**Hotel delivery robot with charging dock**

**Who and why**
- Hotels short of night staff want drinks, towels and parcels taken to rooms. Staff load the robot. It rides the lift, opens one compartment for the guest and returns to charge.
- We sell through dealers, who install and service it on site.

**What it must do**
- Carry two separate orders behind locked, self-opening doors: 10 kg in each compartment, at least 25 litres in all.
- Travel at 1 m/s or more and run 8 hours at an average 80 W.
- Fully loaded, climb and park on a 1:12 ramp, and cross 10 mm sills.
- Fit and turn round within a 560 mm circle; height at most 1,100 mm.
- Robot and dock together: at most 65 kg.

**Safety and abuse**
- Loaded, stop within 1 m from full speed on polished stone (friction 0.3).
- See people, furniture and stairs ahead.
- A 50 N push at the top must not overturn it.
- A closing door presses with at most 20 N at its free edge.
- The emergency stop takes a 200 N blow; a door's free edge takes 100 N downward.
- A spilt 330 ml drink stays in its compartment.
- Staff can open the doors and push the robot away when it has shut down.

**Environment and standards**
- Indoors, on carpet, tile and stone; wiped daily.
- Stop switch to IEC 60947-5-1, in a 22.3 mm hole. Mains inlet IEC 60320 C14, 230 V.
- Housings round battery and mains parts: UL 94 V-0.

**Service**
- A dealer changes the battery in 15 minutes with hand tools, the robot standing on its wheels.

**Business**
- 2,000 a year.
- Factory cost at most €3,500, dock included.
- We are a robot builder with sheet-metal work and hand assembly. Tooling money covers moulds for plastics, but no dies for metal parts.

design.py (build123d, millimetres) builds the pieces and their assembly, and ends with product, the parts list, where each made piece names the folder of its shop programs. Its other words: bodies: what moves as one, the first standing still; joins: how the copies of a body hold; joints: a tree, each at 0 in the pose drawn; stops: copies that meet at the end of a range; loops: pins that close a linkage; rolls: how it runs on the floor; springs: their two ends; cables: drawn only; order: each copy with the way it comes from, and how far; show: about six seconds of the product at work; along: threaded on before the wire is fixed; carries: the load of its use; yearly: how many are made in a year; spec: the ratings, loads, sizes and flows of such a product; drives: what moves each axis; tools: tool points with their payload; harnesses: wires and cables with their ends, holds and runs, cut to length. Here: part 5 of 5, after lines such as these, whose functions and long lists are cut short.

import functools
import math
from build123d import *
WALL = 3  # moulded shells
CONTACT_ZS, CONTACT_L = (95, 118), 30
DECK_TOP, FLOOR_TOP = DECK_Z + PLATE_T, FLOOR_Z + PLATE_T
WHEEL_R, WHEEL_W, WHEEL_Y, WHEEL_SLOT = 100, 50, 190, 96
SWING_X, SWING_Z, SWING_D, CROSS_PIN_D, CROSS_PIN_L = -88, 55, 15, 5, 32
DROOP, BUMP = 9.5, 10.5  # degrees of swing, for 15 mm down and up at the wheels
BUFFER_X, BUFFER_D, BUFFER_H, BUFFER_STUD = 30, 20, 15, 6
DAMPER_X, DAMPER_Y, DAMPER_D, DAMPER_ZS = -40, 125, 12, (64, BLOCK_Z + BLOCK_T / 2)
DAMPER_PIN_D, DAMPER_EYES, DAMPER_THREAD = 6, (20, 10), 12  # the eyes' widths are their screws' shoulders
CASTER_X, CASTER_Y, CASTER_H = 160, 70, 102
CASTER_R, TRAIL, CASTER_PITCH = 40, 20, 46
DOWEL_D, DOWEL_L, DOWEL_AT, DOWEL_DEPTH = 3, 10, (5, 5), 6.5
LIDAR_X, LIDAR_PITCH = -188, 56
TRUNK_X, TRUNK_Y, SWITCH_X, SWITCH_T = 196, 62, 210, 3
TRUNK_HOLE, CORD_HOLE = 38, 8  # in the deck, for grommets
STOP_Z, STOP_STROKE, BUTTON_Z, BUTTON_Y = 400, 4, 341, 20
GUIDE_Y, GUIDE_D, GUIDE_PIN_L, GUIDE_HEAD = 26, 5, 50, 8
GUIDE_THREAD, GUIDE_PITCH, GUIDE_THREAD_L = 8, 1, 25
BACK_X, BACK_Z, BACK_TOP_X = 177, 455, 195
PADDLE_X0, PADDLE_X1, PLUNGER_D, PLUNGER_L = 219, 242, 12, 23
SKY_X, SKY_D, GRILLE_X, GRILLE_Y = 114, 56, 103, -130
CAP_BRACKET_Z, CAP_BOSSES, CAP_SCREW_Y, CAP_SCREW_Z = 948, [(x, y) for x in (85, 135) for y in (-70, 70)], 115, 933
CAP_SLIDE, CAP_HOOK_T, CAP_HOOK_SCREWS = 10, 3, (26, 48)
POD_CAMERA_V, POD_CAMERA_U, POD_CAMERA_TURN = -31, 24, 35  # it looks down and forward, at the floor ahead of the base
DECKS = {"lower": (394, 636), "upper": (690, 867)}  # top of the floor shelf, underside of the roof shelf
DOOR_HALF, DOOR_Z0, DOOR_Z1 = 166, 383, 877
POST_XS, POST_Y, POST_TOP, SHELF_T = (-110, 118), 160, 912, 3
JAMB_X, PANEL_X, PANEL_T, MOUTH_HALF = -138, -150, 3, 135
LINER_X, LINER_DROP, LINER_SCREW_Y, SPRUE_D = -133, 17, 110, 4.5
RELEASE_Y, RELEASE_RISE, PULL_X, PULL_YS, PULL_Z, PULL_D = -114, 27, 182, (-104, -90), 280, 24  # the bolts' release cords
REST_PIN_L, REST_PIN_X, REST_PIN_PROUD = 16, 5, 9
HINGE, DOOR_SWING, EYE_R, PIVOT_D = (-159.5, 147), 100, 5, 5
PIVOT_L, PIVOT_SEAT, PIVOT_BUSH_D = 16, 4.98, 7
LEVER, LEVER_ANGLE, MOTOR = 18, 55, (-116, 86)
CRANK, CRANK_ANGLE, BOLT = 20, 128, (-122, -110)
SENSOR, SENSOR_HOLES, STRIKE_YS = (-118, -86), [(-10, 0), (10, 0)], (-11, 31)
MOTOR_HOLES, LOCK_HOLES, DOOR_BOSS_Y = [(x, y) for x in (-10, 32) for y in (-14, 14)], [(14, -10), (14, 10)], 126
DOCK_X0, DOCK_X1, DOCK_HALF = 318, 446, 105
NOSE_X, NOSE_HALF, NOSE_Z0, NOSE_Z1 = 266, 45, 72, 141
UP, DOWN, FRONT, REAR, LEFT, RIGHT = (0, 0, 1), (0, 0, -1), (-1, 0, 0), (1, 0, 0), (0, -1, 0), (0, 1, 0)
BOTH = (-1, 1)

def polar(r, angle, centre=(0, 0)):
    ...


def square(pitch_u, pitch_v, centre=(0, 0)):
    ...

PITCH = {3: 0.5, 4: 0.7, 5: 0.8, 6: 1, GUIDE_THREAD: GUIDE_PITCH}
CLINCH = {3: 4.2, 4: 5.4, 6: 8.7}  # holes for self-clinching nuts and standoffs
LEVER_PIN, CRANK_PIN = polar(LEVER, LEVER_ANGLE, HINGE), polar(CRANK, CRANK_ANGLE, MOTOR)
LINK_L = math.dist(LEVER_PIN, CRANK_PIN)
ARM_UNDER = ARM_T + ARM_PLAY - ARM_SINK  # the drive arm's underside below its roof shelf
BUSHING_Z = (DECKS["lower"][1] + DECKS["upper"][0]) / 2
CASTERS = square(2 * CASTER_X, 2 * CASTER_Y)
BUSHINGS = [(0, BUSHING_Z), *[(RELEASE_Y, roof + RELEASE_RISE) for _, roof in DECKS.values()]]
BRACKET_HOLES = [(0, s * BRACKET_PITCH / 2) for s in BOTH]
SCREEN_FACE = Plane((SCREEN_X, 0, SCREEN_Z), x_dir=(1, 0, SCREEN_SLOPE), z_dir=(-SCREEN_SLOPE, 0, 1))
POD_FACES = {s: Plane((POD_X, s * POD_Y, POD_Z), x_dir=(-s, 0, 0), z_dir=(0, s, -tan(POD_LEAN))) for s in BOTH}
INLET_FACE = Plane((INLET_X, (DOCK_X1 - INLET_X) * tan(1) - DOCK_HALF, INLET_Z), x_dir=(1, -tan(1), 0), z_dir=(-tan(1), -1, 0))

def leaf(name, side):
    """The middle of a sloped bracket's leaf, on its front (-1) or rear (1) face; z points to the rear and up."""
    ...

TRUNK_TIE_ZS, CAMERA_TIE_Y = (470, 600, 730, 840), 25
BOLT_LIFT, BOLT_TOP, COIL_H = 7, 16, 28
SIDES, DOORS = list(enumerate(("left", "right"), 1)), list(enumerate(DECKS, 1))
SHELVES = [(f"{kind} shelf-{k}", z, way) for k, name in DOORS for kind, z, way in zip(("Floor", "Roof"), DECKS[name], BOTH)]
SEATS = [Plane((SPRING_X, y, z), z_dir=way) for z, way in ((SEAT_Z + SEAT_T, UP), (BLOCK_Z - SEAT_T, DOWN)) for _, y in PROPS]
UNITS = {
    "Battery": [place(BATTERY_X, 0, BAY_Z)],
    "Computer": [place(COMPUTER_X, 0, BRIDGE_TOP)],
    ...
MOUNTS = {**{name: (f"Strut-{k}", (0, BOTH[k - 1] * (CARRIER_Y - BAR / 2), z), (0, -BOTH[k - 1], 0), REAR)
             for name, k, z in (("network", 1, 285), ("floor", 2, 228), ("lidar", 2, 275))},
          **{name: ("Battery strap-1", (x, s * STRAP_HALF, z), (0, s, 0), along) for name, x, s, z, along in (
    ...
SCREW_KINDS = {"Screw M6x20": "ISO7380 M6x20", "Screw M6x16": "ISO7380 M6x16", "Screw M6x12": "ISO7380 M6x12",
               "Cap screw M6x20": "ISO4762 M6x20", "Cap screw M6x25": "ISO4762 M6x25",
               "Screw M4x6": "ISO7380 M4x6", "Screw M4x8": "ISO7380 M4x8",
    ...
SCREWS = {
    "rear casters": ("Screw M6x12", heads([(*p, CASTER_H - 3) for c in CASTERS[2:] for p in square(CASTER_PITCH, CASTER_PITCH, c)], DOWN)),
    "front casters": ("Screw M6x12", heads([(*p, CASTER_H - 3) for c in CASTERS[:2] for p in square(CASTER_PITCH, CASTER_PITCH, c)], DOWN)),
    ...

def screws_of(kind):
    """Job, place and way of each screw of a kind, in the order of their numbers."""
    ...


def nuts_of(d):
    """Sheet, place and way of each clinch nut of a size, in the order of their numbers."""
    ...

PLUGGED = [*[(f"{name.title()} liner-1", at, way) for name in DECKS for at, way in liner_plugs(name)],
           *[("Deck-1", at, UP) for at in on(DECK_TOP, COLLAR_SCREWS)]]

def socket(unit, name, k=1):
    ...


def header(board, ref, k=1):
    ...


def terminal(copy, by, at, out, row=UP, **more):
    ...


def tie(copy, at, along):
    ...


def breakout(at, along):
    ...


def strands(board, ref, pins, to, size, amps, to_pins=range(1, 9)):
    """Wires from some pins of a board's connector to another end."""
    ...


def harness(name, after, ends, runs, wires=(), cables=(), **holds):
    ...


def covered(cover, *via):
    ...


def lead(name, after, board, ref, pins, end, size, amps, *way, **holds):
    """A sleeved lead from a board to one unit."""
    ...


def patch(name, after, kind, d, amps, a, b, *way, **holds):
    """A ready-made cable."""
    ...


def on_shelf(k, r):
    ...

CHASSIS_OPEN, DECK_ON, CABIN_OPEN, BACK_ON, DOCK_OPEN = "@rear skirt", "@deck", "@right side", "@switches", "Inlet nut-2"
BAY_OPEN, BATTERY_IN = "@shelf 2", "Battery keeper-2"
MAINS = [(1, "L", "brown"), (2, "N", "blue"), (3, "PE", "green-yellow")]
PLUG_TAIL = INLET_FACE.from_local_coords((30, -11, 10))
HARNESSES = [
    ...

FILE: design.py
    harness("Belt camera", BAY_OPEN, {"camera": socket("Belt camera", "usb"), "port": socket("Touchscreen", "belt")},
            [["camera", 160, [-110, -4, 676], "middle", 132, "roof", 170, [150, -15, 655], [172, 0, BUSHING_Z], [197, 8, 680],
              "back3", 113, "back4", 270, [178, 25, 912], [110, 60, 926], [45, 66, 926], "port"]],
            cables=[{"kind": "USB cable", "d": 3, "from": "camera", "to": "port", "amps": 0.3}],
            middle=on_shelf(5, 1.7), roof=on_shelf(4, 1.7),
            **{f"back{k}": {**tie("Back plate-1", (BACK_X + 3.7, CAMERA_TIE_Y, TRUNK_TIE_ZS[k - 1]), UP), "after": BACK_ON}
               for k in (3, 4)}),
    patch("Sky camera", "@cap bracket", "USB cable", 3, 0.2, socket("Sky camera", "usb"), socket("Touchscreen", "sky"), 125, [95, 0, 926],
          [45, 4, 930]),
    harness("Speaker", "@cap bracket", {"speaker": terminal("Speaker-1", "lead", (GRILLE_X - 22, GRILLE_Y + 11, CAP_BRACKET_Z + 9), FRONT,
                                                            RIGHT), "screen": socket("Touchscreen", "speaker")},
            [covered("twisted", "speaker", 95, [40, -88, 938], "screen")], [[net, f"speaker.{n}", f"screen.{n}", f"AWG26 {colour}", 0.8]
                for n, net, colour in ((1, "SPK+", "red"), (2, "SPK-", "black"))]),
    harness("Dock pins", DOCK_OPEN, {"J2": header("dock", "J2"), **{name: terminal(f"Dock pin-{k}", "solder", (NOSE_X + 22, 0, z), REAR)
        for k, (name, z) in enumerate(zip(("minus", "plus"), CONTACT_ZS), 1)}},
            [covered("sleeve", "J2", 105, [378, -20, 150], [362, -6, 115], "fork"), ["fork", 47, "minus"], ["fork", 47, "plus"]],
            strands("dock", "J2", (1,), "minus", "AWG18", 6) + strands("dock", "J2", (3,), "plus", "AWG18", 6),
            fork=breakout((332, 0, 107), REAR)),
    lead("Charger", DOCK_OPEN, "dock", "J1", 2, socket("Charger", "out"), "AWG18", 6, 155, [378, 30, 145], [395, 35, 100]),
    harness("Dock mains", DOCK_OPEN,
            {"inlet": terminal("Mains inlet-1", "spade 4.8", INLET_FACE.from_local_coords((0, 0, -22)), -INLET_FACE.z_dir, pitch=12),
             "charger": socket("Charger", "mains")},
            [covered("sleeve", "inlet", 160, [385, -15, 75], [412, -12, 110], "charger")],
            [[net, f"inlet.{n}", f"charger.{2 * n - 1}", f"0.75 mm2 {colour} 600 V", 1] for n, net, colour in MAINS]),
    harness("Mains cord", "Mains plug-1",
            {"plug": {"on": "Mains inlet-1", "drawn": "Mains plug-1", "by": "C13", "at": list(PLUG_TAIL), "out": list(INLET_FACE.x_dir)},
                                           "wall": {"by": "open", "body": "dock", "at": [DOCK_X1 + 8, -DOCK_HALF - 10, PLUG_TAIL.Z],
                                                    "out": FRONT}},
            [["plug", 49, "wall"]],
            cables=[{"kind": "H05VV-F 3x0.75 mains cord", "d": 6.5, "from": "wall", "to": "plug",
                     "cores": [[net, str(n), str(n), colour, 1] for n, net, colour in MAINS]}]),
]


def release_cord(k, name):
    """From the bolt's plunger through the back plate and the deck, to a ring behind the rear hatch: a pull lifts the bolt without power."""
    shelf, run, y = DECKS[name][1] + SHELF_T, BUSHINGS[k][1], PULL_YS[k - 1]
    way = [((*BOLT, shelf + COIL_H), UP), ((BOLT[0] + 6, BOLT[1], shelf + COIL_H + 5.2), REAR), ((-60, RELEASE_Y, run), REAR),
           ((BACK_X, RELEASE_Y, run), REAR), ((BACK_X + 9, RELEASE_Y, run - 12), DOWN), ((BACK_X + 9, y, run - 120), DOWN),
           ((PULL_X, y, DECK_TOP), DOWN), ((PULL_X, y, PULL_Z + PULL_D / 2), DOWN)]
    return {"d": 1.2, "finish": "red plastic",
            "through": [[f"{name} bolt", [*BOLT, shelf + BOLT_TOP], list(UP)], *[["chassis", list(at), list(along)] for at, along in way]]}


# ---------------------------------------------------------------- the product

def made(material, finish, *names):
    return {name: {"folder": name.lower().replace(" ", "_"), "material": material, "finish": finish} for name in names}


def bought(what, finish, grams, material="ABS", threads=()):
    return {"bought": what, "finish": finish, "material": material, "grams": grams, "threads": list(threads)}


def tapped(d, points, z0, z1, male=False, pitch=None):
    return [{"male": male, "d": d, "pitch": pitch or PITCH[d], "from": [*p, z0], "to": [*p, z1]} for p in points]


def each(name, *numbers):
    return [f"{name}-{k}" for k in numbers]


def screw_names(*jobs):
    return [f"{kind}-{k}" for kind in SCREW_KINDS for k, (job, _, _) in enumerate(screws_of(kind), 1) if job in jobs]


def put(names, way=UP, travel=60):
    return {"put": [names] if isinstance(names, str) else names, "from": list(way), "travel": travel}


def drive(job, reach=4):
    """The steps that put in a job's screws, one for each way they come from."""
    kind, by_way = SCREWS[job][0], {}
    for k, (its_job, _, way) in enumerate(screws_of(kind), 1):
        if its_job == job:
            by_way.setdefault(tuple(way), []).append(f"{kind}-{k}")
    return [put(names, way, float(kind.rpartition("x")[2]) + reach) for way, names in by_way.items()]


def clinch(sheet):
    """The steps that press a sheet's clinch nuts in."""
    by_way = {}
    for d in CLINCH:
        for k, (its_sheet, _, way) in enumerate(nuts_of(d), 1):
            if its_sheet == sheet:
                by_way.setdefault(way, []).append(f"Clinch nut M{d}-{k}")
    return [put(names, way, 25) for way, names in by_way.items()]


def group(name, first, *steps):
    return {"group": name, "steps": [{"put": [first] if isinstance(first, str) else first}, *steps]}


WHITE, BLACK, CYAN, WHITE_PAINT, ALUMINIUM = "#eef0f2 plastic", "#1b1c1f plastic", "#19d2ff plastic", "#e8eaec paint", "aluminium"
HUB_MOTOR = ("8 inch brushless hub servo motor 24 V 150 W, 6.5 N m, on two 6002 bearings, with 1024-line encoder, tyre "
             "and spring-applied brake 5 N m, 24 V 0.4 A")
CASTER = "swivel plate caster, 80 mm polyurethane wheel, ball races, 500 N"
DAMPER = "miniature hydraulic damper, 12 mm body, 22 mm stroke, 6 mm eyes, 8 N s/mm in and 3 out, relief valve at 180 N"
GEARMOTOR = "DC motor with 58 x 40 worm gearbox, 24 V 5 W, 600:1, 10 rpm, 1.5 N m, steel gears for 7 N m, self-locking, with Hall encoder"
LOCK = "solenoid bolt 24 V 0.35 A, bevelled, 7 mm stroke, spring return, with sensing switch and an eye for a release cord"
STOP = ("emergency stop switch 22 mm, short one-piece body 19 mm deep, push-pull, its plunger cross-drilled for a head, "
        "two normally closed contacts 24 V 3 A, solder tags")
MIDDLE = [(0, 0)]

PIECES = {
    **made("ABS", WHITE, "Collar", "Left side shell", "Right side shell", "Door surround", "Lower door", "Upper door", "Rear shell",
           "Back panel", "Left pod", "Right pod", "Lower liner", "Upper liner", "Gear cover"),
    **made("ABS V0", WHITE, "Front base shell", "Rear base shell", "Rear hatch", "Switch flap", "Dock housing", "Dock back"),
    **made("PC-ABS", "#434345 plastic", "Cap"),
    **made("PC-ABS", "#a9acb2 plastic", "Screen bezel"),
    **made("PC V0", "translucent #14508e plastic", "Skirt"),
    **made("PC", CYAN, "Side belt lens", "Front belt lens", "Left pod lens", "Right pod lens"),
    **made("PC", "#0d0e12 plastic", "Buckle", "Cap tab", "Card pad"),  # smoked, clear to infrared
    **made("PC V0", "#0d0e12 plastic", "Rear window", "Dock window"),  # smoked, clear to infrared
    **made("PC", "#c4202a plastic", "Stop paddle"),
    **made("acrylic", "#0d0e12 plastic", "Sky window"),
    **made("mild steel S235", "dark grey paint", "Bottom plate", "Caster bridge"),
    **made("steel DC01", "zinc steel", "Battery strap", "Board tray", "Switch bracket", "Strike", "Link", "Cap hook",
           "Cliff bracket", "Camera bracket", "Battery plate", "Battery keeper"),
    **made("structural steel S355", "zinc steel", "Hinge ear", "Hinge arm", "Drive arm", "Crank", "Crank yoke"),
    **made("steel C45", "steel", "Clutch drum"),
    **made("mild steel S235", "zinc steel", "Axle clamp"),
    **made("aluminium 5052-H32", WHITE_PAINT, "Deck", "Cabin floor", "Slot baffle", "Lower door panel", "Upper door panel"),
    **made("aluminium 5052-H32", ALUMINIUM, "Floor shelf", "Roof shelf", "Back plate", "Cap bracket"),
    **made("aluminium 6061-T6", ALUMINIUM, "Pillar", "Strut", "Post", "Slot spacer", "Wheel carrier", "Spring block",
           "Pivot block", "Block post", "Spring seat"),
    **made("steel C45", "blackened steel", "Swing shaft"),
    **made("spring steel", "blackened steel", "Suspension spring"),
    **made("brass C360", "nickel", "Charge contact"),
    **made("PVC", WHITE, "Lower finger guard", "Upper finger guard"),
    **made("foam", "dark grey foam", "Lower seal", "Upper seal", "Lower gasket", "Upper gasket", "Battery pad"),
    **made("FR4", "green plastic", "Chassis board", "Cabin board", "Pod board", "Dock board"),
    "Hub stator": bought(HUB_MOTOR, "steel", 2050, "mild steel S235"),
    "Hub rotor": bought(HUB_MOTOR, "dark grey paint", 1250, "aluminium A380"),
    "Hub tyre": bought(HUB_MOTOR, "black rubber", 700, "rubber"),
    "Hub bearing inner": bought(HUB_MOTOR, "steel", 10, "bearing steel 100Cr6"),
    "Hub bearing outer": bought(HUB_MOTOR, "steel", 20, "bearing steel 100Cr6"),
    "Caster plate": bought(CASTER, "zinc steel", 130, "mild steel S235"),
    "Caster fork": bought(CASTER, "zinc steel", 135, "mild steel S235"),
    "Caster wheel": bought(CASTER, "grey plastic", 115, "PA6"),
    "Swing bush": bought("flanged steel-backed PTFE plain bearing 15x17x12", "steel", 6, "mild steel S235"),
    "Yoke bush": bought("flanged steel-backed PTFE plain bearing 12x14x5", "steel", 2.8, "mild steel S235"),
    "Yoke spacer": bought("brass spacer 8 x 4.2 x 10", "nickel", 3, "brass C360"),
    "Paddle pin": bought("slotted roll pin ISO 8752 3 x 16", "blackened steel", 0.6, "spring steel"),
    "Cross pin": bought("slotted roll pin ISO 8752 5 x 32", "blackened steel", 3, "spring steel"),
    "Rubber buffer": bought("rubber buffer 20 x 15 with an M6 stud", "black rubber", 10, "rubber",
                            tapped(6, MIDDLE, 0, -BUFFER_STUD, True)),
    "Damper body": bought(DAMPER, "black paint", 35, "mild steel S235"),
    "Damper rod": bought(DAMPER, "steel", 16, "steel C45"),
    **{f"{end} damper screw": bought(f"shoulder screw {DAMPER_PIN_D} x {eye}, M5", "blackened steel", grams, "alloy steel 42CrMo4",
                                     tapped(5, MIDDLE, 0, -9.5, True)) for end, eye, grams in zip(("Lower", "Upper"), DAMPER_EYES, (8, 6))},
    "Guide bush": bought("brass panel bearing M8x1 x 25 with hexagon head, for a 5 mm shaft", "brass", 11, "brass C360",
                         tapped(GUIDE_THREAD, MIDDLE, 0, -GUIDE_THREAD_L, True, GUIDE_PITCH)),
    "Pull ring": bought("nylon pull ring 24 mm, a tag for a cord", "red plastic", 0.6, "PA6"),
    "Safety edge": bought("self-adhesive ribbon safety edge 16 x 3.5 x 780, closes at 5 N, with 8k2 end resistor",
                          "#1f3fae plastic", 60, "PVC"),
    "Pivot bush": bought("flanged steel-backed PTFE plain bearing 5x7x5", "steel", 1, "mild steel S235"),
    "Battery": bought("LiFePO4 battery pack 25.6 V 30 Ah with protection board, thermistor and coulomb counter on CAN, XT60, "
                      "and a 2 A reserve output", "#24508f plastic", 7000),
    "Computer": bought("fanless navigation computer 12 V 18 W with CAN and inertial sensor", "dark grey paint", 850, "aluminium 6063-T6"),
    "Servo driver": bought("two-channel hub servo driver 24 V, 2 x 15 A, CAN", "black paint", 430, "aluminium 6063-T6"),
    "Router": bought("4G and Wi-Fi router with lift radio and three aerials, 12 V 4 W", BLACK, 190),
    "Lidar": bought("270 degree laser scanner 12 V 3 W, 10 m, Ethernet", BLACK, 260,
                    threads=tapped(4, square(LIDAR_PITCH, LIDAR_PITCH), 0, -9)),
    "Cliff sensor": bought("infrared time-of-flight cliff sensor 5 V, 2 m, narrow beam, analogue output", BLACK, 4),
    "Door sensor": bought("inductive proximity sensor 24 V, 4 mm, open collector", BLACK, 9, threads=tapped(3, SENSOR_HOLES, 0, 6)),
    "Dock receiver": bought("infrared docking receiver 5 V", BLACK, 12),
    "Flap magnet": bought("neodymium disc magnet 8 x 3, N42", "nickel", 1.1, "mild steel S235"),
    "Tie mount": bought("self-adhesive cable tie mount 12 x 12", "white plastic", 0.3, "PA6"),
    "Grommet": bought(f"rubber grommet for a {TRUNK_HOLE} mm hole", "black rubber", 4, "rubber"),
    "Cord grommet": bought(f"push-in rubber grommet for an {CORD_HOLE} mm hole", "black rubber", 0.5, "rubber"),
    "Cable bushing": bought("nylon snap-in grommet for a 12.7 mm hole", BLACK, 0.6, "PA6"),
    "Edge trim": bought("self-adhesive rubber edge grommet strip for 2 mm sheet, 152 mm", "black rubber", 3, "rubber"),
    "Hole plug": bought("ribbed push-in hole plug 10 mm", WHITE, 0.2, "LDPE"),
    "Contact sleeve": bought("brass spacer 6 x 3.2 x 3", "nickel", 0.5, "brass C360"),
    "Stop switch": bought(STOP, "yellow plastic", 25, threads=tapped(22, MIDDLE, 0, -19, True, 1)),
    "Stop nut": bought("panel nut M22x1", BLACK, 2, "PA6", tapped(22, MIDDLE, 0, 5, pitch=1)),
    "Stop plunger": bought(STOP, BLACK, 5),
    "Button": bought("latching push button switch 16 mm, 24 V 5 A", "stainless steel", 16, "stainless steel 304",
                     tapped(16, MIDDLE, 0, -20, True, 1)),
    "Button nut": bought("panel nut M16x1", "nickel", 2.8, "brass C360", tapped(16, MIDDLE, 0, 3, pitch=1)),
    "Charge socket": bought("DC charging socket 30 V 10 A, M12x1", "nickel", 14, "brass C360", tapped(12, MIDDLE, 0, -14, True, 1)),
    "Socket nut": bought("panel nut M12x1", "nickel", 1.2, "brass C360", tapped(12, MIDDLE, 0, 2.5, pitch=1)),
    "Skirt light": bought("self-adhesive blue LED strip on a bendable metal-core board, 12 V 2 W, 440 mm", "blue plastic", 10, "PC"),
    "Side light": bought("self-adhesive cyan LED strip 12 V 2 W, 360 mm", CYAN, 9, "PC"),
    "Front light": bought("self-adhesive cyan LED strip 12 V 0.6 W, 115 mm", CYAN, 3, "PC"),
    "Door motor": bought(GEARMOTOR, "zinc steel", 240, "zinc", tapped(4, MOTOR_HOLES, 0, 7)),
    "Motor shaft": bought(GEARMOTOR, "steel", 17, "steel C45"),
    "Lock coil": bought(LOCK, "zinc steel", 70, "mild steel S235", tapped(3, LOCK_HOLES, 0, 6)),
    "Lock bolt": bought(LOCK, "steel", 8, "steel C45"),
    "Tolerance ring": bought("torque-limiting tolerance ring 16 x 18 x 8, greased, slips at 2.5 to 4.5 N m", "steel", 1, "spring steel"),
    "Shoulder screw": bought("low-head shoulder screw 5 x 4, M4", "stainless steel", 2, "stainless steel 304",
                             tapped(4, MIDDLE, 0, -6, True)),
    "Belt camera": bought("USB depth camera 5 V 1.5 W, short base", BLACK, 25, threads=tapped(3, BRACKET_HOLES, 0, -6)),
    "Pod camera": bought("USB depth camera 5 V 2 W", BLACK, 60, threads=tapped(3, [(s * POD_CAMERA_U, 0) for s in BOTH], 0, 7)),
    "Sky camera": bought("USB infrared landmark camera 5 V 1 W", BLACK, 25),
    "Speaker": bought("boxed loudspeaker 4 ohm 3 W", BLACK, 30),
    "Touchscreen": bought("9 inch open-frame touchscreen computer 12 V 10 W with USB hub, microphone and amplifier", "#7f95bd paint", 420,
                          "glass"),
    "Charger": bought("battery charger 230 V to 29.2 V 6 A with thermal cut-out", ALUMINIUM, 750, "aluminium 6063-T6"),
    "Dock pin": bought("spring-loaded charging pin 10 A, M8", "brass", 14, "brass C360", tapped(8, MIDDLE, 0, -22, True, 1.25)),
    "Mains inlet": bought("IEC 60320 C14 inlet 250 V with switch and 2 A fuse", BLACK, 28, "PA6"),
    "Mains plug": bought("mains cord with angled IEC 60320 C13 plug", BLACK, 150, "PVC"),
    "Pin nut": {"bought": "ISO4035 M8"},
    "Inlet nut": {"bought": "ISO4032 M3"},
    "Dowel": {"bought": f"ISO2338 {DOWEL_D}x{DOWEL_L}"},
    "Rest pin": {"bought": f"ISO2338 {DOWEL_D}x{REST_PIN_L}"},
    **{name: {"bought": f"ISO2338 {PIVOT_D}x{PIVOT_L}"} for name in ("Pivot pin", "Stop pin")},
    **{f"Clinch nut M{d}": {"bought": f"CLINCH M{d}"} for d in CLINCH},
    "Wall bumper": {"bought": "FOOT 16x4.5"},
    "Guide pin": {"bought": f"ISO2338 {GUIDE_D}x{GUIDE_PIN_L}"},
    "Cover standoff": {"bought": f"STANDOFF M3x{LINER_DROP + SHELF_T}"},
    "Standoff": {"bought": "STANDOFF M3x8"},
    "Rear foot": {"bought": "FOOT 16x3"},
    "Front foot": {"bought": "FOOT 16x4.5"},
    **{name: {"bought": spec, "finish": "zinc steel"} for name, spec in SCREW_KINDS.items()},
}

BODIES = {"chassis": ["Bottom plate-1"], "stop paddle": ["Stop plunger-1", "Stop paddle-1", "Paddle pin-1", *each("Guide pin", 1, 2)],
          "switch flap": ["Switch flap-1", *each("Flap magnet", 1, 2)]}
JOINTS = [{"name": "stop paddle", "type": "slide", "on": "chassis", "moves": "stop paddle", "at": [SWITCH_X, 0, STOP_Z], "axis": FRONT,
           "range": [0, STOP_STROKE],
           "holds_by": ["Stop switch-1", "Stop plunger-1"]},
          {"name": "switch flap", "type": "slide", "on": "chassis", "moves": "switch flap", "at": [SWITCH_X, 0, BUTTON_Z], "axis": REAR,
           "range": [0, 40], "loose": True}]

JOINS = [["Mains plug-1", "Mains inlet-1", "press"],  # only pushed in, and held by the friction of its contacts
         ["Paddle pin-1", "Stop plunger-1", "press"], *[["Stop paddle-1", pin, "glue"] for pin in each("Guide pin", 1, 2)],
         ["Rear hatch-1", "Rear base shell-1", "snap"],
         *[[bushing, "Back plate-1", "snap"] for bushing in each("Cable bushing", 1, 2, 3)],
         *[[f"Cover standoff-{k + 1}", f"Roof shelf-{k // 4 + 1}", "press"] for k in range(8)],
         *[[f"Standoff-{k}", "Board tray-1" if k < 7 else "Roof shelf-2", "press"] for k in range(1, 13)]]
DOWELLED = each("Pillar", 1, 2, 3, 4) + each("Post", 1, 2, 3, 4)
JOINS += [[f"Dowel-{k}", bar, "press"] for k, bar in enumerate(DOWELLED, 1)]
JOINS += [[f"Rest pin-{k + 1}", f"Post-{k // 4 + 1}", "press"] for k in range(16)]
JOINS += [[f"Clinch nut M{d}-{k}", sheet, "press"] for d in CLINCH for k, (sheet, _, _) in enumerate(nuts_of(d), 1)]
PLUGS = [(f"Hole plug-{k}", wall, way) for k, (wall, _, way) in enumerate(PLUGGED, 1)]
JOINS += [[plug, wall, "press"] for plug, wall, _ in PLUGS]
# Safety edges, lights, seals, gaskets, guards, trim, pad, feet, tie mounts, touchscreen and bezel stick on by tape, and peel off
BONDED = {"Back plate-1": ["Edge trim-1"], "Switch flap-1": each("Flap magnet", 1, 2), "Battery plate-1": each("Battery pad", 1, 2),
          "Front base shell-1": ["Safety edge-1"], "Rear base shell-1": ["Safety edge-2"], "Rear hatch-1": ["Rear window-1"],
          "Skirt-1": ["Skirt light-1"], "Skirt-2": ["Skirt light-2"],
          "Door surround-1": ["Lower seal-1", "Upper seal-1", "Lower finger guard-1", "Upper finger guard-1", "Buckle-1", "Cap tab-1",
                              "Lower gasket-1", "Upper gasket-1", *each("Front light", 1, 2), *each("Front belt lens", 1, 2)],
          "Left side shell-1": ["Side light-1", "Side belt lens-1"], "Right side shell-1": ["Side light-2", "Side belt lens-2"],
          "Left pod-1": ["Left pod lens-1"], "Right pod-1": ["Right pod lens-1"],
          "Cap-1": ["Touchscreen-1", "Screen bezel-1", "Card pad-1", "Sky window-1"], "Rear shell-1": ["Back panel-1"],
          "Dock housing-1": ["Dock window-1", *each("Rear foot", 1, 2), *each("Front foot", 1, 2)],
          "Dock back-1": each("Wall bumper", 1, 2, 3, 4)}
JOINS += [[piece, carrier, "glue"] for carrier, pieces in BONDED.items() for piece in pieces]
JOINS += [[f"Tie mount-{k}", carrier, "glue"] for k, (carrier, *_) in enumerate(MOUNTS.values(), 1)]
STOPS = [{"joint": "stop paddle", "at": STOP_STROKE, "between": ["Stop paddle-1", "Switch bracket-1"]}]
SPRINGS, LOOPS, DRIVES = [], [], []

BODIES["swing axle"] = ["Swing shaft-1", *screw_names("axles", "seat 1", "seat 2")]
JOINTS += [{"name": "suspension", "type": "hinge", "on": "chassis", "moves": "swing axle", "at": [SWING_X, 0, SWING_Z], "axis": LEFT,
            "range": [-DROOP, BUMP]}]
for k, side in SIDES:
    s, pair = BOTH[k - 1], (2 * k - 1, 2 * k)
    BODIES["swing axle"] += [f"Wheel carrier-{k}", f"Cross pin-{k}", f"Spring seat-{k}", f"Axle clamp-{k}", f"Hub stator-{k}",
                             f"Lower damper screw-{k}", *each("Hub bearing inner", *pair)]
    BODIES[f"{side} damper"], BODIES[f"{side} damper rod"] = [f"Damper body-{k}"], [f"Damper rod-{k}"]
    lower_eye, upper_eye = ([DAMPER_X, s * DAMPER_Y, z] for z in DAMPER_ZS)
    JOINTS += [{"name": f"{side} damper", "type": "hinge", "on": "chassis", "moves": f"{side} damper", "at": upper_eye, "axis": LEFT},
               {"name": f"{side} damper rod", "type": "slide", "on": f"{side} damper", "moves": f"{side} damper rod", "at": lower_eye,
                "axis": UP, "range": [-11, 11]}]
    LOOPS += [{"between": [f"{side} damper rod", "swing axle"], "at": lower_eye, "axis": LEFT}]
    BODIES[f"{side} wheel"] = [f"Hub rotor-{k}", f"Hub tyre-{k}", *each("Hub bearing outer", *pair)]
    JOINTS += [{"name": f"{side} wheel", "type": "hinge", "on": "swing axle", "moves": f"{side} wheel",
                "at": [0, s * WHEEL_Y, WHEEL_R], "axis": LEFT}]
    JOINS += [[f"Cross pin-{k}", piece, "press"] for piece in (f"Wheel carrier-{k}", "Swing shaft-1")]
    JOINS += [[f"Swing bush-{k}", f"Pivot block-{k}", "press"]]
    STOPS += [{"joint": "suspension", "at": at, "between": [f"Wheel carrier-{k}", f"Rubber buffer-{n}"]}
              for at, n in ((-DROOP, k), (BUMP, k + 2))]
    SPRINGS += [{"copy": f"Suspension spring-{k}", "from": ["chassis", list(SEATS[k + 1].origin)],
                 "to": ["swing axle", list(SEATS[k - 1].origin)]}]
    # The speed is the motor's. The controller keeps to 1.2 m/s where the lidar sees the way free, to 0.3 m/s down ramps, and to
    # 0.05 m/s astern and close to anything, save for a run at a sill: from 0.05 m/s it stops in 1 mm, within the 2 mm that the
    # safety edge gives
    DRIVES += [{"joint": f"{side} wheel", "by": [f"Hub stator-{k}", f"Hub rotor-{k}"], "rated": 6.5, "peak": 10, "speed": 1200,
                "brake": True}]

for k, (x, y) in enumerate(CASTERS, 1):
    BODIES[f"caster fork {k}"], BODIES[f"caster wheel {k}"] = [f"Caster fork-{k}"], [f"Caster wheel-{k}"]
    JOINTS += [{"name": f"caster swivel {k}", "type": "hinge", "on": "chassis", "moves": f"caster fork {k}", "at": [x, y, CASTER_H - 10],
                "axis": UP},
               {"name": f"caster wheel {k}", "type": "hinge", "on": f"caster fork {k}", "moves": f"caster wheel {k}",
                "at": [x + TRAIL, y, CASTER_R], "axis": LEFT}]

OPEN_PIN = Vector(*polar(LEVER, LEVER_ANGLE - DOOR_SWING, HINGE)) - Vector(*MOTOR)
CRANK_SWING = math.floor(math.degrees(math.atan2(OPEN_PIN.Y, OPEN_PIN.X)
                                      + math.acos((OPEN_PIN.length ** 2
                                                   + CRANK ** 2 - LINK_L ** 2) / (2 * OPEN_PIN.length * CRANK))) - CRANK_ANGLE)
for k, name in DOORS:
    roof, pair = DECKS[name][1], (2 * k - 1, 2 * k)
    BODIES[f"{name} door"] = [f"{name.title()} door-1", f"{name.title()} door panel-1", f"Hinge arm-{k}", f"Drive arm-{k}", f"Strike-{k}",
                              f"Shoulder screw-{2 * k}",
                              *each("Pivot pin", *pair), *each("Stop pin", *pair), *clinch(f"Strike-{k}")[0]["put"],
                              *screw_names(f"{name} arms", f"{name} strike", f"{name} door")]
    BODIES[f"{name} crank"] = [f"Motor shaft-{k}", f"Crank-{k}", f"Clutch drum-{k}", f"Tolerance ring-{k}", f"Shoulder screw-{2 * k - 1}"]
    BODIES[f"{name} link"], BODIES[f"{name} bolt"] = [f"Link-{k}"], [f"Lock bolt-{k}"]
    JOINTS += [{"name": f"{name} bolt", "type": "slide", "on": "chassis", "moves": f"{name} bolt", "at": [*BOLT, roof], "axis": UP,
                "range": [0, BOLT_LIFT]},
               {"name": f"{name} door", "type": "hinge", "on": "chassis", "moves": f"{name} door", "at": [*HINGE, roof], "axis": DOWN,
                "range": [0, DOOR_SWING],
                "after": {f"{name} bolt": BOLT_LIFT}},
               {"name": f"{name} crank", "type": "hinge", "on": "chassis", "moves": f"{name} crank", "at": [*MOTOR, roof], "axis": UP,
                "range": [0, CRANK_SWING],
                "after": {f"{name} bolt": BOLT_LIFT}},
               {"name": f"{name} link", "type": "hinge", "on": f"{name} crank", "moves": f"{name} link",
                "at": [*CRANK_PIN, roof - ARM_UNDER], "axis": UP}]
    LOOPS += [{"between": [f"{name} link", f"{name} door"], "at": [*LEVER_PIN, roof - ARM_UNDER], "axis": UP}]
    JOINS += [[f"Tolerance ring-{k}", f"{piece}-{k}", "press"] for piece in ("Crank", "Clutch drum")]  # it can slip
    JOINS += [[f"Yoke bush-{k}", f"Crank yoke-{k}", "press"]]
    for n, arm in zip(pair, ("Hinge arm", "Drive arm")):
        JOINS += [[f"Pivot bush-{n}", f"Hinge ear-{n}", "press"], [f"Pivot pin-{n}", f"{arm}-{k}", "press"],
                  [f"Stop pin-{n}", f"{arm}-{k}", "press"]]
        STOPS += [{"joint": f"{name} door", "at": DOOR_SWING, "between": [f"Stop pin-{n}", f"Hinge ear-{n}"]}]
    # The crank's peak is what the cabin board's current limit lets the motor give
    DRIVES += [{"joint": f"{name} crank", "by": [f"Door motor-{k}", f"Motor shaft-{k}"], "rated": 1.5, "peak": 1.6, "speed": 60},
               {"joint": f"{name} bolt", "by": [f"Lock coil-{k}", f"Lock bolt-{k}"], "rated": 4, "peak": 8, "speed": 70}]


def mount_steps(*carriers):
    return [put(f"Tie mount-{k}", way, 20) for k, (carrier, _, way, _) in enumerate(MOUNTS.values(), 1) if carrier in carriers]


def bridge_steps(k, end):
    casters = [put([f"Caster {part}-{n}" for part in ("plate", "fork", "wheel")], DOWN, 80) for n in (2 * k - 1, 2 * k)]
    return [group(f"{end} bridge", f"Caster bridge-{k}", *clinch(f"Caster bridge-{k}"), *casters, *drive(f"{end} casters", 110),
                  *mount_steps(f"Caster bridge-{k}")),
            put(f"@{end} bridge", UP, 220)]


def bar_steps(bar):
    """A pillar or a post: its pins are pressed in on the bench."""
    name, k = bar.lower().replace("-", " "), int(bar[-1])
    rests = [put(each("Rest pin", *range(4 * k - 3, 4 * k + 1)), RIGHT if k % 2 else LEFT, 20)] * bar.startswith("Post")
    return [group(name, bar, put(f"Dowel-{DOWELLED.index(bar) + 1}", DOWN, 20), *rests), put(f"@{name}", UP, 90)]


def wheel_steps(k, side):
    """One side of the swing axle."""
    out = (0, BOTH[k - 1], 0)
    motor = [f"Hub stator-{k}", f"Hub rotor-{k}", f"Hub tyre-{k}", *each("Hub bearing inner", 2 * k - 1, 2 * k),
             *each("Hub bearing outer", 2 * k - 1, 2 * k)]
    return [group(f"{side} pivot", f"Pivot block-{k}", put(f"Swing bush-{k}", out)), put(f"@{side} pivot", out),
            put(f"Wheel carrier-{k}", out), put(f"Cross pin-{k}"), put(f"Spring seat-{k}"), *drive(f"seat {k}"),
            put(motor, UP, 120), put(f"Axle clamp-{k}", UP, 110)]


def spring_steps(k, side):
    return [put(f"Suspension spring-{k}", UP, 130),
            group(f"{side} block", f"Spring block-{k}", put(f"Strut-{k}"), *drive(f"strut {k}"), put(f"Spring seat-{k + 2}", DOWN),
                  *drive(f"seat {k + 2}"), put(f"Rubber buffer-{k + 2}", DOWN)), put(f"@{side} block", UP, 130)]


def damper_steps(k):
    inward = (0, -BOTH[k - 1], 0)
    return [put([f"Damper body-{k}", f"Damper rod-{k}"], inward, 40), put([f"Lower damper screw-{k}", f"Upper damper screw-{k}"], inward, 35)]


def cliff_steps(k):
    return [group(f"cliff sensor {k}", f"Cliff bracket-{k}", *clinch(f"Cliff bracket-{k}"),
                  put(f"Cliff sensor-{k}", Plane(UNITS["Cliff sensor"][k - 1]).z_dir), *drive(f"cliff sensor {k}")),
            put(f"@cliff sensor {k}")]


def camera_steps():
    return [group("belt camera", "Camera bracket-1", *clinch("Camera bracket-1"), put("Belt camera-1", -leaf("camera", -1).z_dir),
                  *drive("belt camera")), put("@belt camera")]


def shelf_steps(n, *more):
    sheet = SHELVES[n - 1][0]
    return [group(f"shelf {n}", sheet, *clinch(sheet), *more), {"put": [f"@shelf {n}"], "path": [[0, 0, 2], [400, 0, 2]]},
            *drive(f"shelf {n}")]


def gear_steps(k):
    return [put(each("Cover standoff", *range(4 * k - 3, 4 * k + 1))), put([f"Door motor-{k}", f"Motor shaft-{k}"]), *drive(f"motor {k}"),
            put([f"Lock coil-{k}", f"Lock bolt-{k}"]), put(f"Door sensor-{k}"), *drive(f"roof {k}"),
            group(f"clutch {k}", f"Clutch drum-{k}", put(f"Tolerance ring-{k}"), put(f"Crank-{k}")),
            put(f"@clutch {k}", DOWN), put(each("Yoke spacer", 2 * k - 1, 2 * k), DOWN),
            group(f"yoke {k}", f"Crank yoke-{k}", put(f"Yoke bush-{k}")), put(f"@yoke {k}", DOWN), *drive(f"yoke {k}")]


def door_steps(k, name):
    """The door is built on the bench with its pins, ears and link. It slides in from the front, and five screws hang it."""
    arms, ears = [], []
    for n, arm, way in ((2 * k - 1, "Hinge arm", -1), (2 * k, "Drive arm", 1)):
        arms += [group(f"arm {n}", f"{arm}-{k}", put([f"Pivot pin-{n}", f"Stop pin-{n}"], DOWN)), put(f"@arm {n}", FRONT)]
        ears += [group(f"ear {n}", f"Hinge ear-{n}", put(f"Pivot bush-{n}", (0, 0, -way))), put(f"@ear {n}", (0, 0, way))]
    return [group(f"{name} strike", f"Strike-{k}", *clinch(f"Strike-{k}")),
            group(f"{name} door frame", f"{name.title()} door panel-1", put(f"@{name} strike", FRONT), *drive(f"{name} strike"), *arms,
                  *drive(f"{name} arms"), put(f"Link-{k}", REAR), put(f"Shoulder screw-{2 * k}", DOWN), *ears),
            {**put(f"@{name} door frame", FRONT, 160), "aside": {f"Lock bolt-{k}": [0, 0, BOLT_LIFT]}},
            *drive(f"ear {2 * k - 1}"), *drive(f"ear {2 * k}"), put(f"Shoulder screw-{2 * k - 1}", DOWN, 30),
            put(f"{name.title()} door-1", FRONT, 120), *drive(f"{name} door")]


def side_steps(k, side):
    out, across_robot, title = POD_FACES[BOTH[k - 1]].z_dir, (0, BOTH[k - 1], 0), side.title()
    return [group(f"{side} pod", f"{title} pod-1", put(f"{title} pod lens-1", -out), put(f"Pod board-{k}", -out), *drive(f"pod board {k}")),
            group(f"{side} side", f"{title} side shell-1", put(f"Side light-{k}", across_robot, 90),
                  put(f"Side belt lens-{k}", across_robot, 90),
                  put(f"Pod camera-{k}", out), *drive(f"pod camera {k}"), put(f"@{side} pod", out), *drive(f"pod {k}")),
            put(f"@{side} side", across_robot, 120), *drive(f"side shell {k}")]


DOCK_STEPS = [put("Dock window-1", FRONT), put(each("Rear foot", 1, 2) + each("Front foot", 1, 2), DOWN),
              put(each("Dock pin", 1, 2), FRONT), put(each("Pin nut", 1, 2), REAR, 200),
              put("Dock board-1", REAR, 120), *drive("dock board"), put("Mains inlet-1", INLET_FACE.z_dir), *drive("inlet"),
              put(each("Inlet nut", 1, 2), -INLET_FACE.z_dir, 30),
              group("dock back", "Dock back-1", put("Charger-1", FRONT, 120), *drive("charger")), put("@dock back", REAR, 120),
              *drive("dock back"),
              put(each("Wall bumper", 1, 2, 3, 4), REAR), put("Mains plug-1", INLET_FACE.z_dir)]
DOCK = ["Dock housing-1", "Dock back-1", "Charger-1", *screw_names("charger"),
        *[name for step in DOCK_STEPS for name in step.get("put", []) if name[0] != "@"]]
TRIP = 600
BODIES["dock"] = DOCK
JOINTS += [{"name": "dock", "type": "slide", "on": "chassis", "moves": "dock", "at": [NOSE_X, 0, CONTACT_ZS[0]], "axis": REAR,
            "range": [0, TRIP], "loose": True}]

ORDER = [
    {"put": ["Bottom plate-1"]}, put("Cliff sensor-3"), *drive("rear cliff sensor"), put(each("Rubber buffer", 1, 2)),
    group("swing axle", "Swing shaft-1", *wheel_steps(*SIDES[0]), *wheel_steps(*SIDES[1]), *drive("axles")),
    put("@swing axle", UP, 120), *drive("pivot blocks"), put(each("Block post", 1, 2, 3, 4), UP, 180), *drive("block posts"),
    *bridge_steps(1, "front"), *bridge_steps(2, "rear"), *drive("bridges"),
    *[step for bar in DOWELLED[:4] for step in bar_steps(bar)], *drive("pillars"),
    *spring_steps(*SIDES[0]), *spring_steps(*SIDES[1]), *drive("spring blocks"),
    *damper_steps(1), *damper_steps(2), put("Servo driver-1", UP, 280), *drive("servo driver"),
    group("battery plate", "Battery plate-1", *clinch("Battery plate-1"), put(each("Battery pad", 1, 2), FRONT, 20)),
    put("@battery plate", UP, 210), *drive("battery plate"),
    group("strap", "Battery strap-1", *clinch("Battery strap-1")), put("@strap", UP, 170), *drive("strap"),
    put("Router-1", RIGHT, 20), *drive("router"),
    put("Computer-1", UP, 230), *drive("computer"),
    group("tray", "Board tray-1", *clinch("Board tray-1"), put(each("Standoff", *range(1, 7)), DOWN)), put("@tray", UP, 180),
    *drive("tray"), put("Chassis board-1", UP, 150), *drive("chassis board"),
    put("Dock receiver-1", UP, 150), *drive("dock receiver"),
    *mount_steps("Strut-1", "Strut-2", "Spring block-2", "Battery strap-1"),
    group("front skirt", "Skirt-1", put("Skirt light-1")), put("@front skirt", FRONT, 260),
    group("rear skirt", "Skirt-2", put("Skirt light-2")), put("@rear skirt", REAR, 260), *drive("skirts"),
    group("switches", "Switch bracket-1", put(each("Button", 1, 2), REAR), put(each("Button nut", 1, 2), FRONT),
          put(["Stop switch-1", "Stop plunger-1"], REAR), put("Stop nut-1", FRONT), put(each("Guide bush", 1, 2), REAR)),
    group("deck", "Deck-1", put(each("Grommet", 1, 2)), put(each("Cord grommet", 1, 2)),
          put(each("Slot spacer", *range(1, 7))), *drive("spacers"), put("Lidar-1", DOWN),
          *drive("lidar"), put([plug for plug, wall, _ in PLUGS if wall == "Deck-1"], UP, 20)),
    put("@deck"), *drive("deck"), put("Slot baffle-1"),
    put("Battery-1", FRONT, 340), {"put": each("Battery keeper", 1, 2), "path": [[0, 0, 6], [-120, 0, 6]]}, *drive("keepers"),
    group("rear base", "Rear base shell-1", put("Safety edge-2", REAR, 260), put(each("Charge contact", 1, 2), REAR),
          put(each("Contact sleeve", 1, 2), FRONT, 20), *drive("contacts"), put("Charge socket-1", REAR), put("Socket nut-1", FRONT)),
    group("front base", "Front base shell-1", put("Safety edge-1", FRONT, 260)),
    put("@rear base", REAR, 260), put("@front base", FRONT, 260), *drive("shell tabs"), *drive("shell wells"),
    group("cabin frame", "Cabin floor-1", *[step for bar in DOWELLED[4:] for step in bar_steps(bar)], *drive("posts"),
          *cliff_steps(1), *cliff_steps(2), *drive("cliff brackets"), *mount_steps("Cabin floor-1"),
          put("Collar-1", DOWN), *drive("collar")),
    put("@cabin frame", UP, 100), *drive("cabin floor"),
    *shelf_steps(1), *shelf_steps(2, *camera_steps(), *gear_steps(1)), *shelf_steps(3),
    *shelf_steps(4, put(each("Standoff", *range(7, 13)), DOWN), *gear_steps(2)), put("Cabin board-1"), *drive("cabin board"),
    group("surround", "Door surround-1", put(["Lower gasket-1", "Upper gasket-1"], REAR),
          put(["Lower seal-1", "Upper seal-1", "Lower finger guard-1", "Upper finger guard-1", "Cap tab-1", "Buckle-1",
               *each("Front light", 1, 2)], FRONT, 110), put(each("Front belt lens", 1, 2), FRONT, 110)),
    put("@surround", FRONT, 140), *drive("surround"),
    *door_steps(*DOORS[0]), *door_steps(*DOORS[1]), put(each("Gear cover", 1, 2), DOWN, 30), *drive("gear covers"),
    *side_steps(*SIDES[0]), *side_steps(*SIDES[1]),
    *[group(f"{name} liner", f"{name.title()} liner-1", *[put(plug, way, 20) for plug, wall, way in PLUGS if name in wall.lower()])
      for name in DECKS],
    put("@lower liner", REAR, 400), put("@upper liner", REAR, 400),
    group("back plate", "Back plate-1", *clinch("Back plate-1"), put(each("Cable bushing", 1, 2, 3), REAR), put("Edge trim-1")),
    put("@back plate", REAR, 120), *drive("back plate"), *drive("liners"), {"put": ["@switches"], "path": [[0, 0, 60], [100, 0, 60]]},
    *drive("switch bracket", 60),
    group("paddle", "Stop paddle-1", put(each("Guide pin", 1, 2), FRONT)), put("@paddle", REAR), put("Paddle pin-1"),
    group("cap bracket", "Cap bracket-1", *clinch("Cap bracket-1"), put(["Sky camera-1", "Speaker-1"]), *drive("cap units")),
    group("cap", "Cap-1", put(["Card pad-1", "Sky window-1"]), put("Touchscreen-1", DOWN), *drive("screen"),
          put("Screen bezel-1", SCREEN_FACE.z_dir), put("@cap bracket", DOWN, 90), put(each("Cap hook", 1, 2), DOWN), *drive("cap bracket")),
    put(each("Shoulder screw", 5, 6)), {"put": ["@cap"], "path": [[-CAP_SLIDE, 0, 0], [-CAP_SLIDE, 0, 90]]}, *drive("cap"),
    group("back", "Rear shell-1", put("Back panel-1", FRONT)), put("@back", REAR, 90), *drive("rear shell"),
    put(each("Pull ring", 1, 2), REAR),
    group("rear hatch", "Rear hatch-1", put("Rear window-1", REAR)), put("@rear hatch", REAR, 80),
    group("flap", "Switch flap-1", put(each("Flap magnet", 1, 2), FRONT)), put("@flap", REAR),
    group("dock", "Dock housing-1", *DOCK_STEPS), put("@dock", REAR),
]

product = {
    "name": "Hotel delivery robot",
    "yearly": 2000,
    "pieces": PIECES,
    "bodies": BODIES,
    "joins": JOINS,
    "joints": JOINTS,
    "stops": STOPS,
    "loops": LOOPS,
    "springs": SPRINGS,
    "drives": DRIVES,
    "rolls": {"along": FRONT, "wheels": [[f"{side} wheel", f"Hub tyre-{k}"] for k, side in SIDES]
              + [[f"caster wheel {k}", f"Caster wheel-{k}"] for k in range(1, 5)]},
    "tools": [{"on": f"{name.title()} liner-1", "at": [0, 0, floor + WALL], "payload_kg": 10} for name, (floor, _) in DECKS.items()],
    "carries": [{"on": [f"{name.title()} liner-1"], "newtons": 100} for name in DECKS],
    "cables": [release_cord(k, name) for k, name in DOORS],
    "harnesses": HARNESSES,
    "order": ORDER,
    "show": [{"light": True, "seconds": 0.4}, {"move": {"roll": TRIP, "dock": TRIP}, "seconds": 1.6},
             {"move": {"lower bolt": BOLT_LIFT, "upper bolt": BOLT_LIFT}, "seconds": 0.2},
             {"move": {"upper crank": CRANK_SWING}, "seconds": 1.6}, {"move": {"lower crank": CRANK_SWING}, "seconds": 1.6},
             {"move": {"lower crank": 0, "upper crank": 0}, "seconds": 1.6}, {"move": {"lower bolt": 0, "upper bolt": 0}, "seconds": 0.2},
             {"move": {"roll": 0, "dock": 0}, "seconds": 1.6}],
    "spec": {"grams": 55000,
             "volts": 24, "watts": 80, "run_hours": 8,
             "loads": [{"on": "Stop paddle-1", "newtons": 200, "way": FRONT, "at": [PADDLE_X1 - 4, 0, STOP_Z]},
                       *[{"on": f"{name.title()} door panel-1", "newtons": 100, "way": DOWN, "at": [PANEL_X, -DOOR_HALF, sum(deck) / 2]}
                         for name, deck in DECKS.items()]]},
}
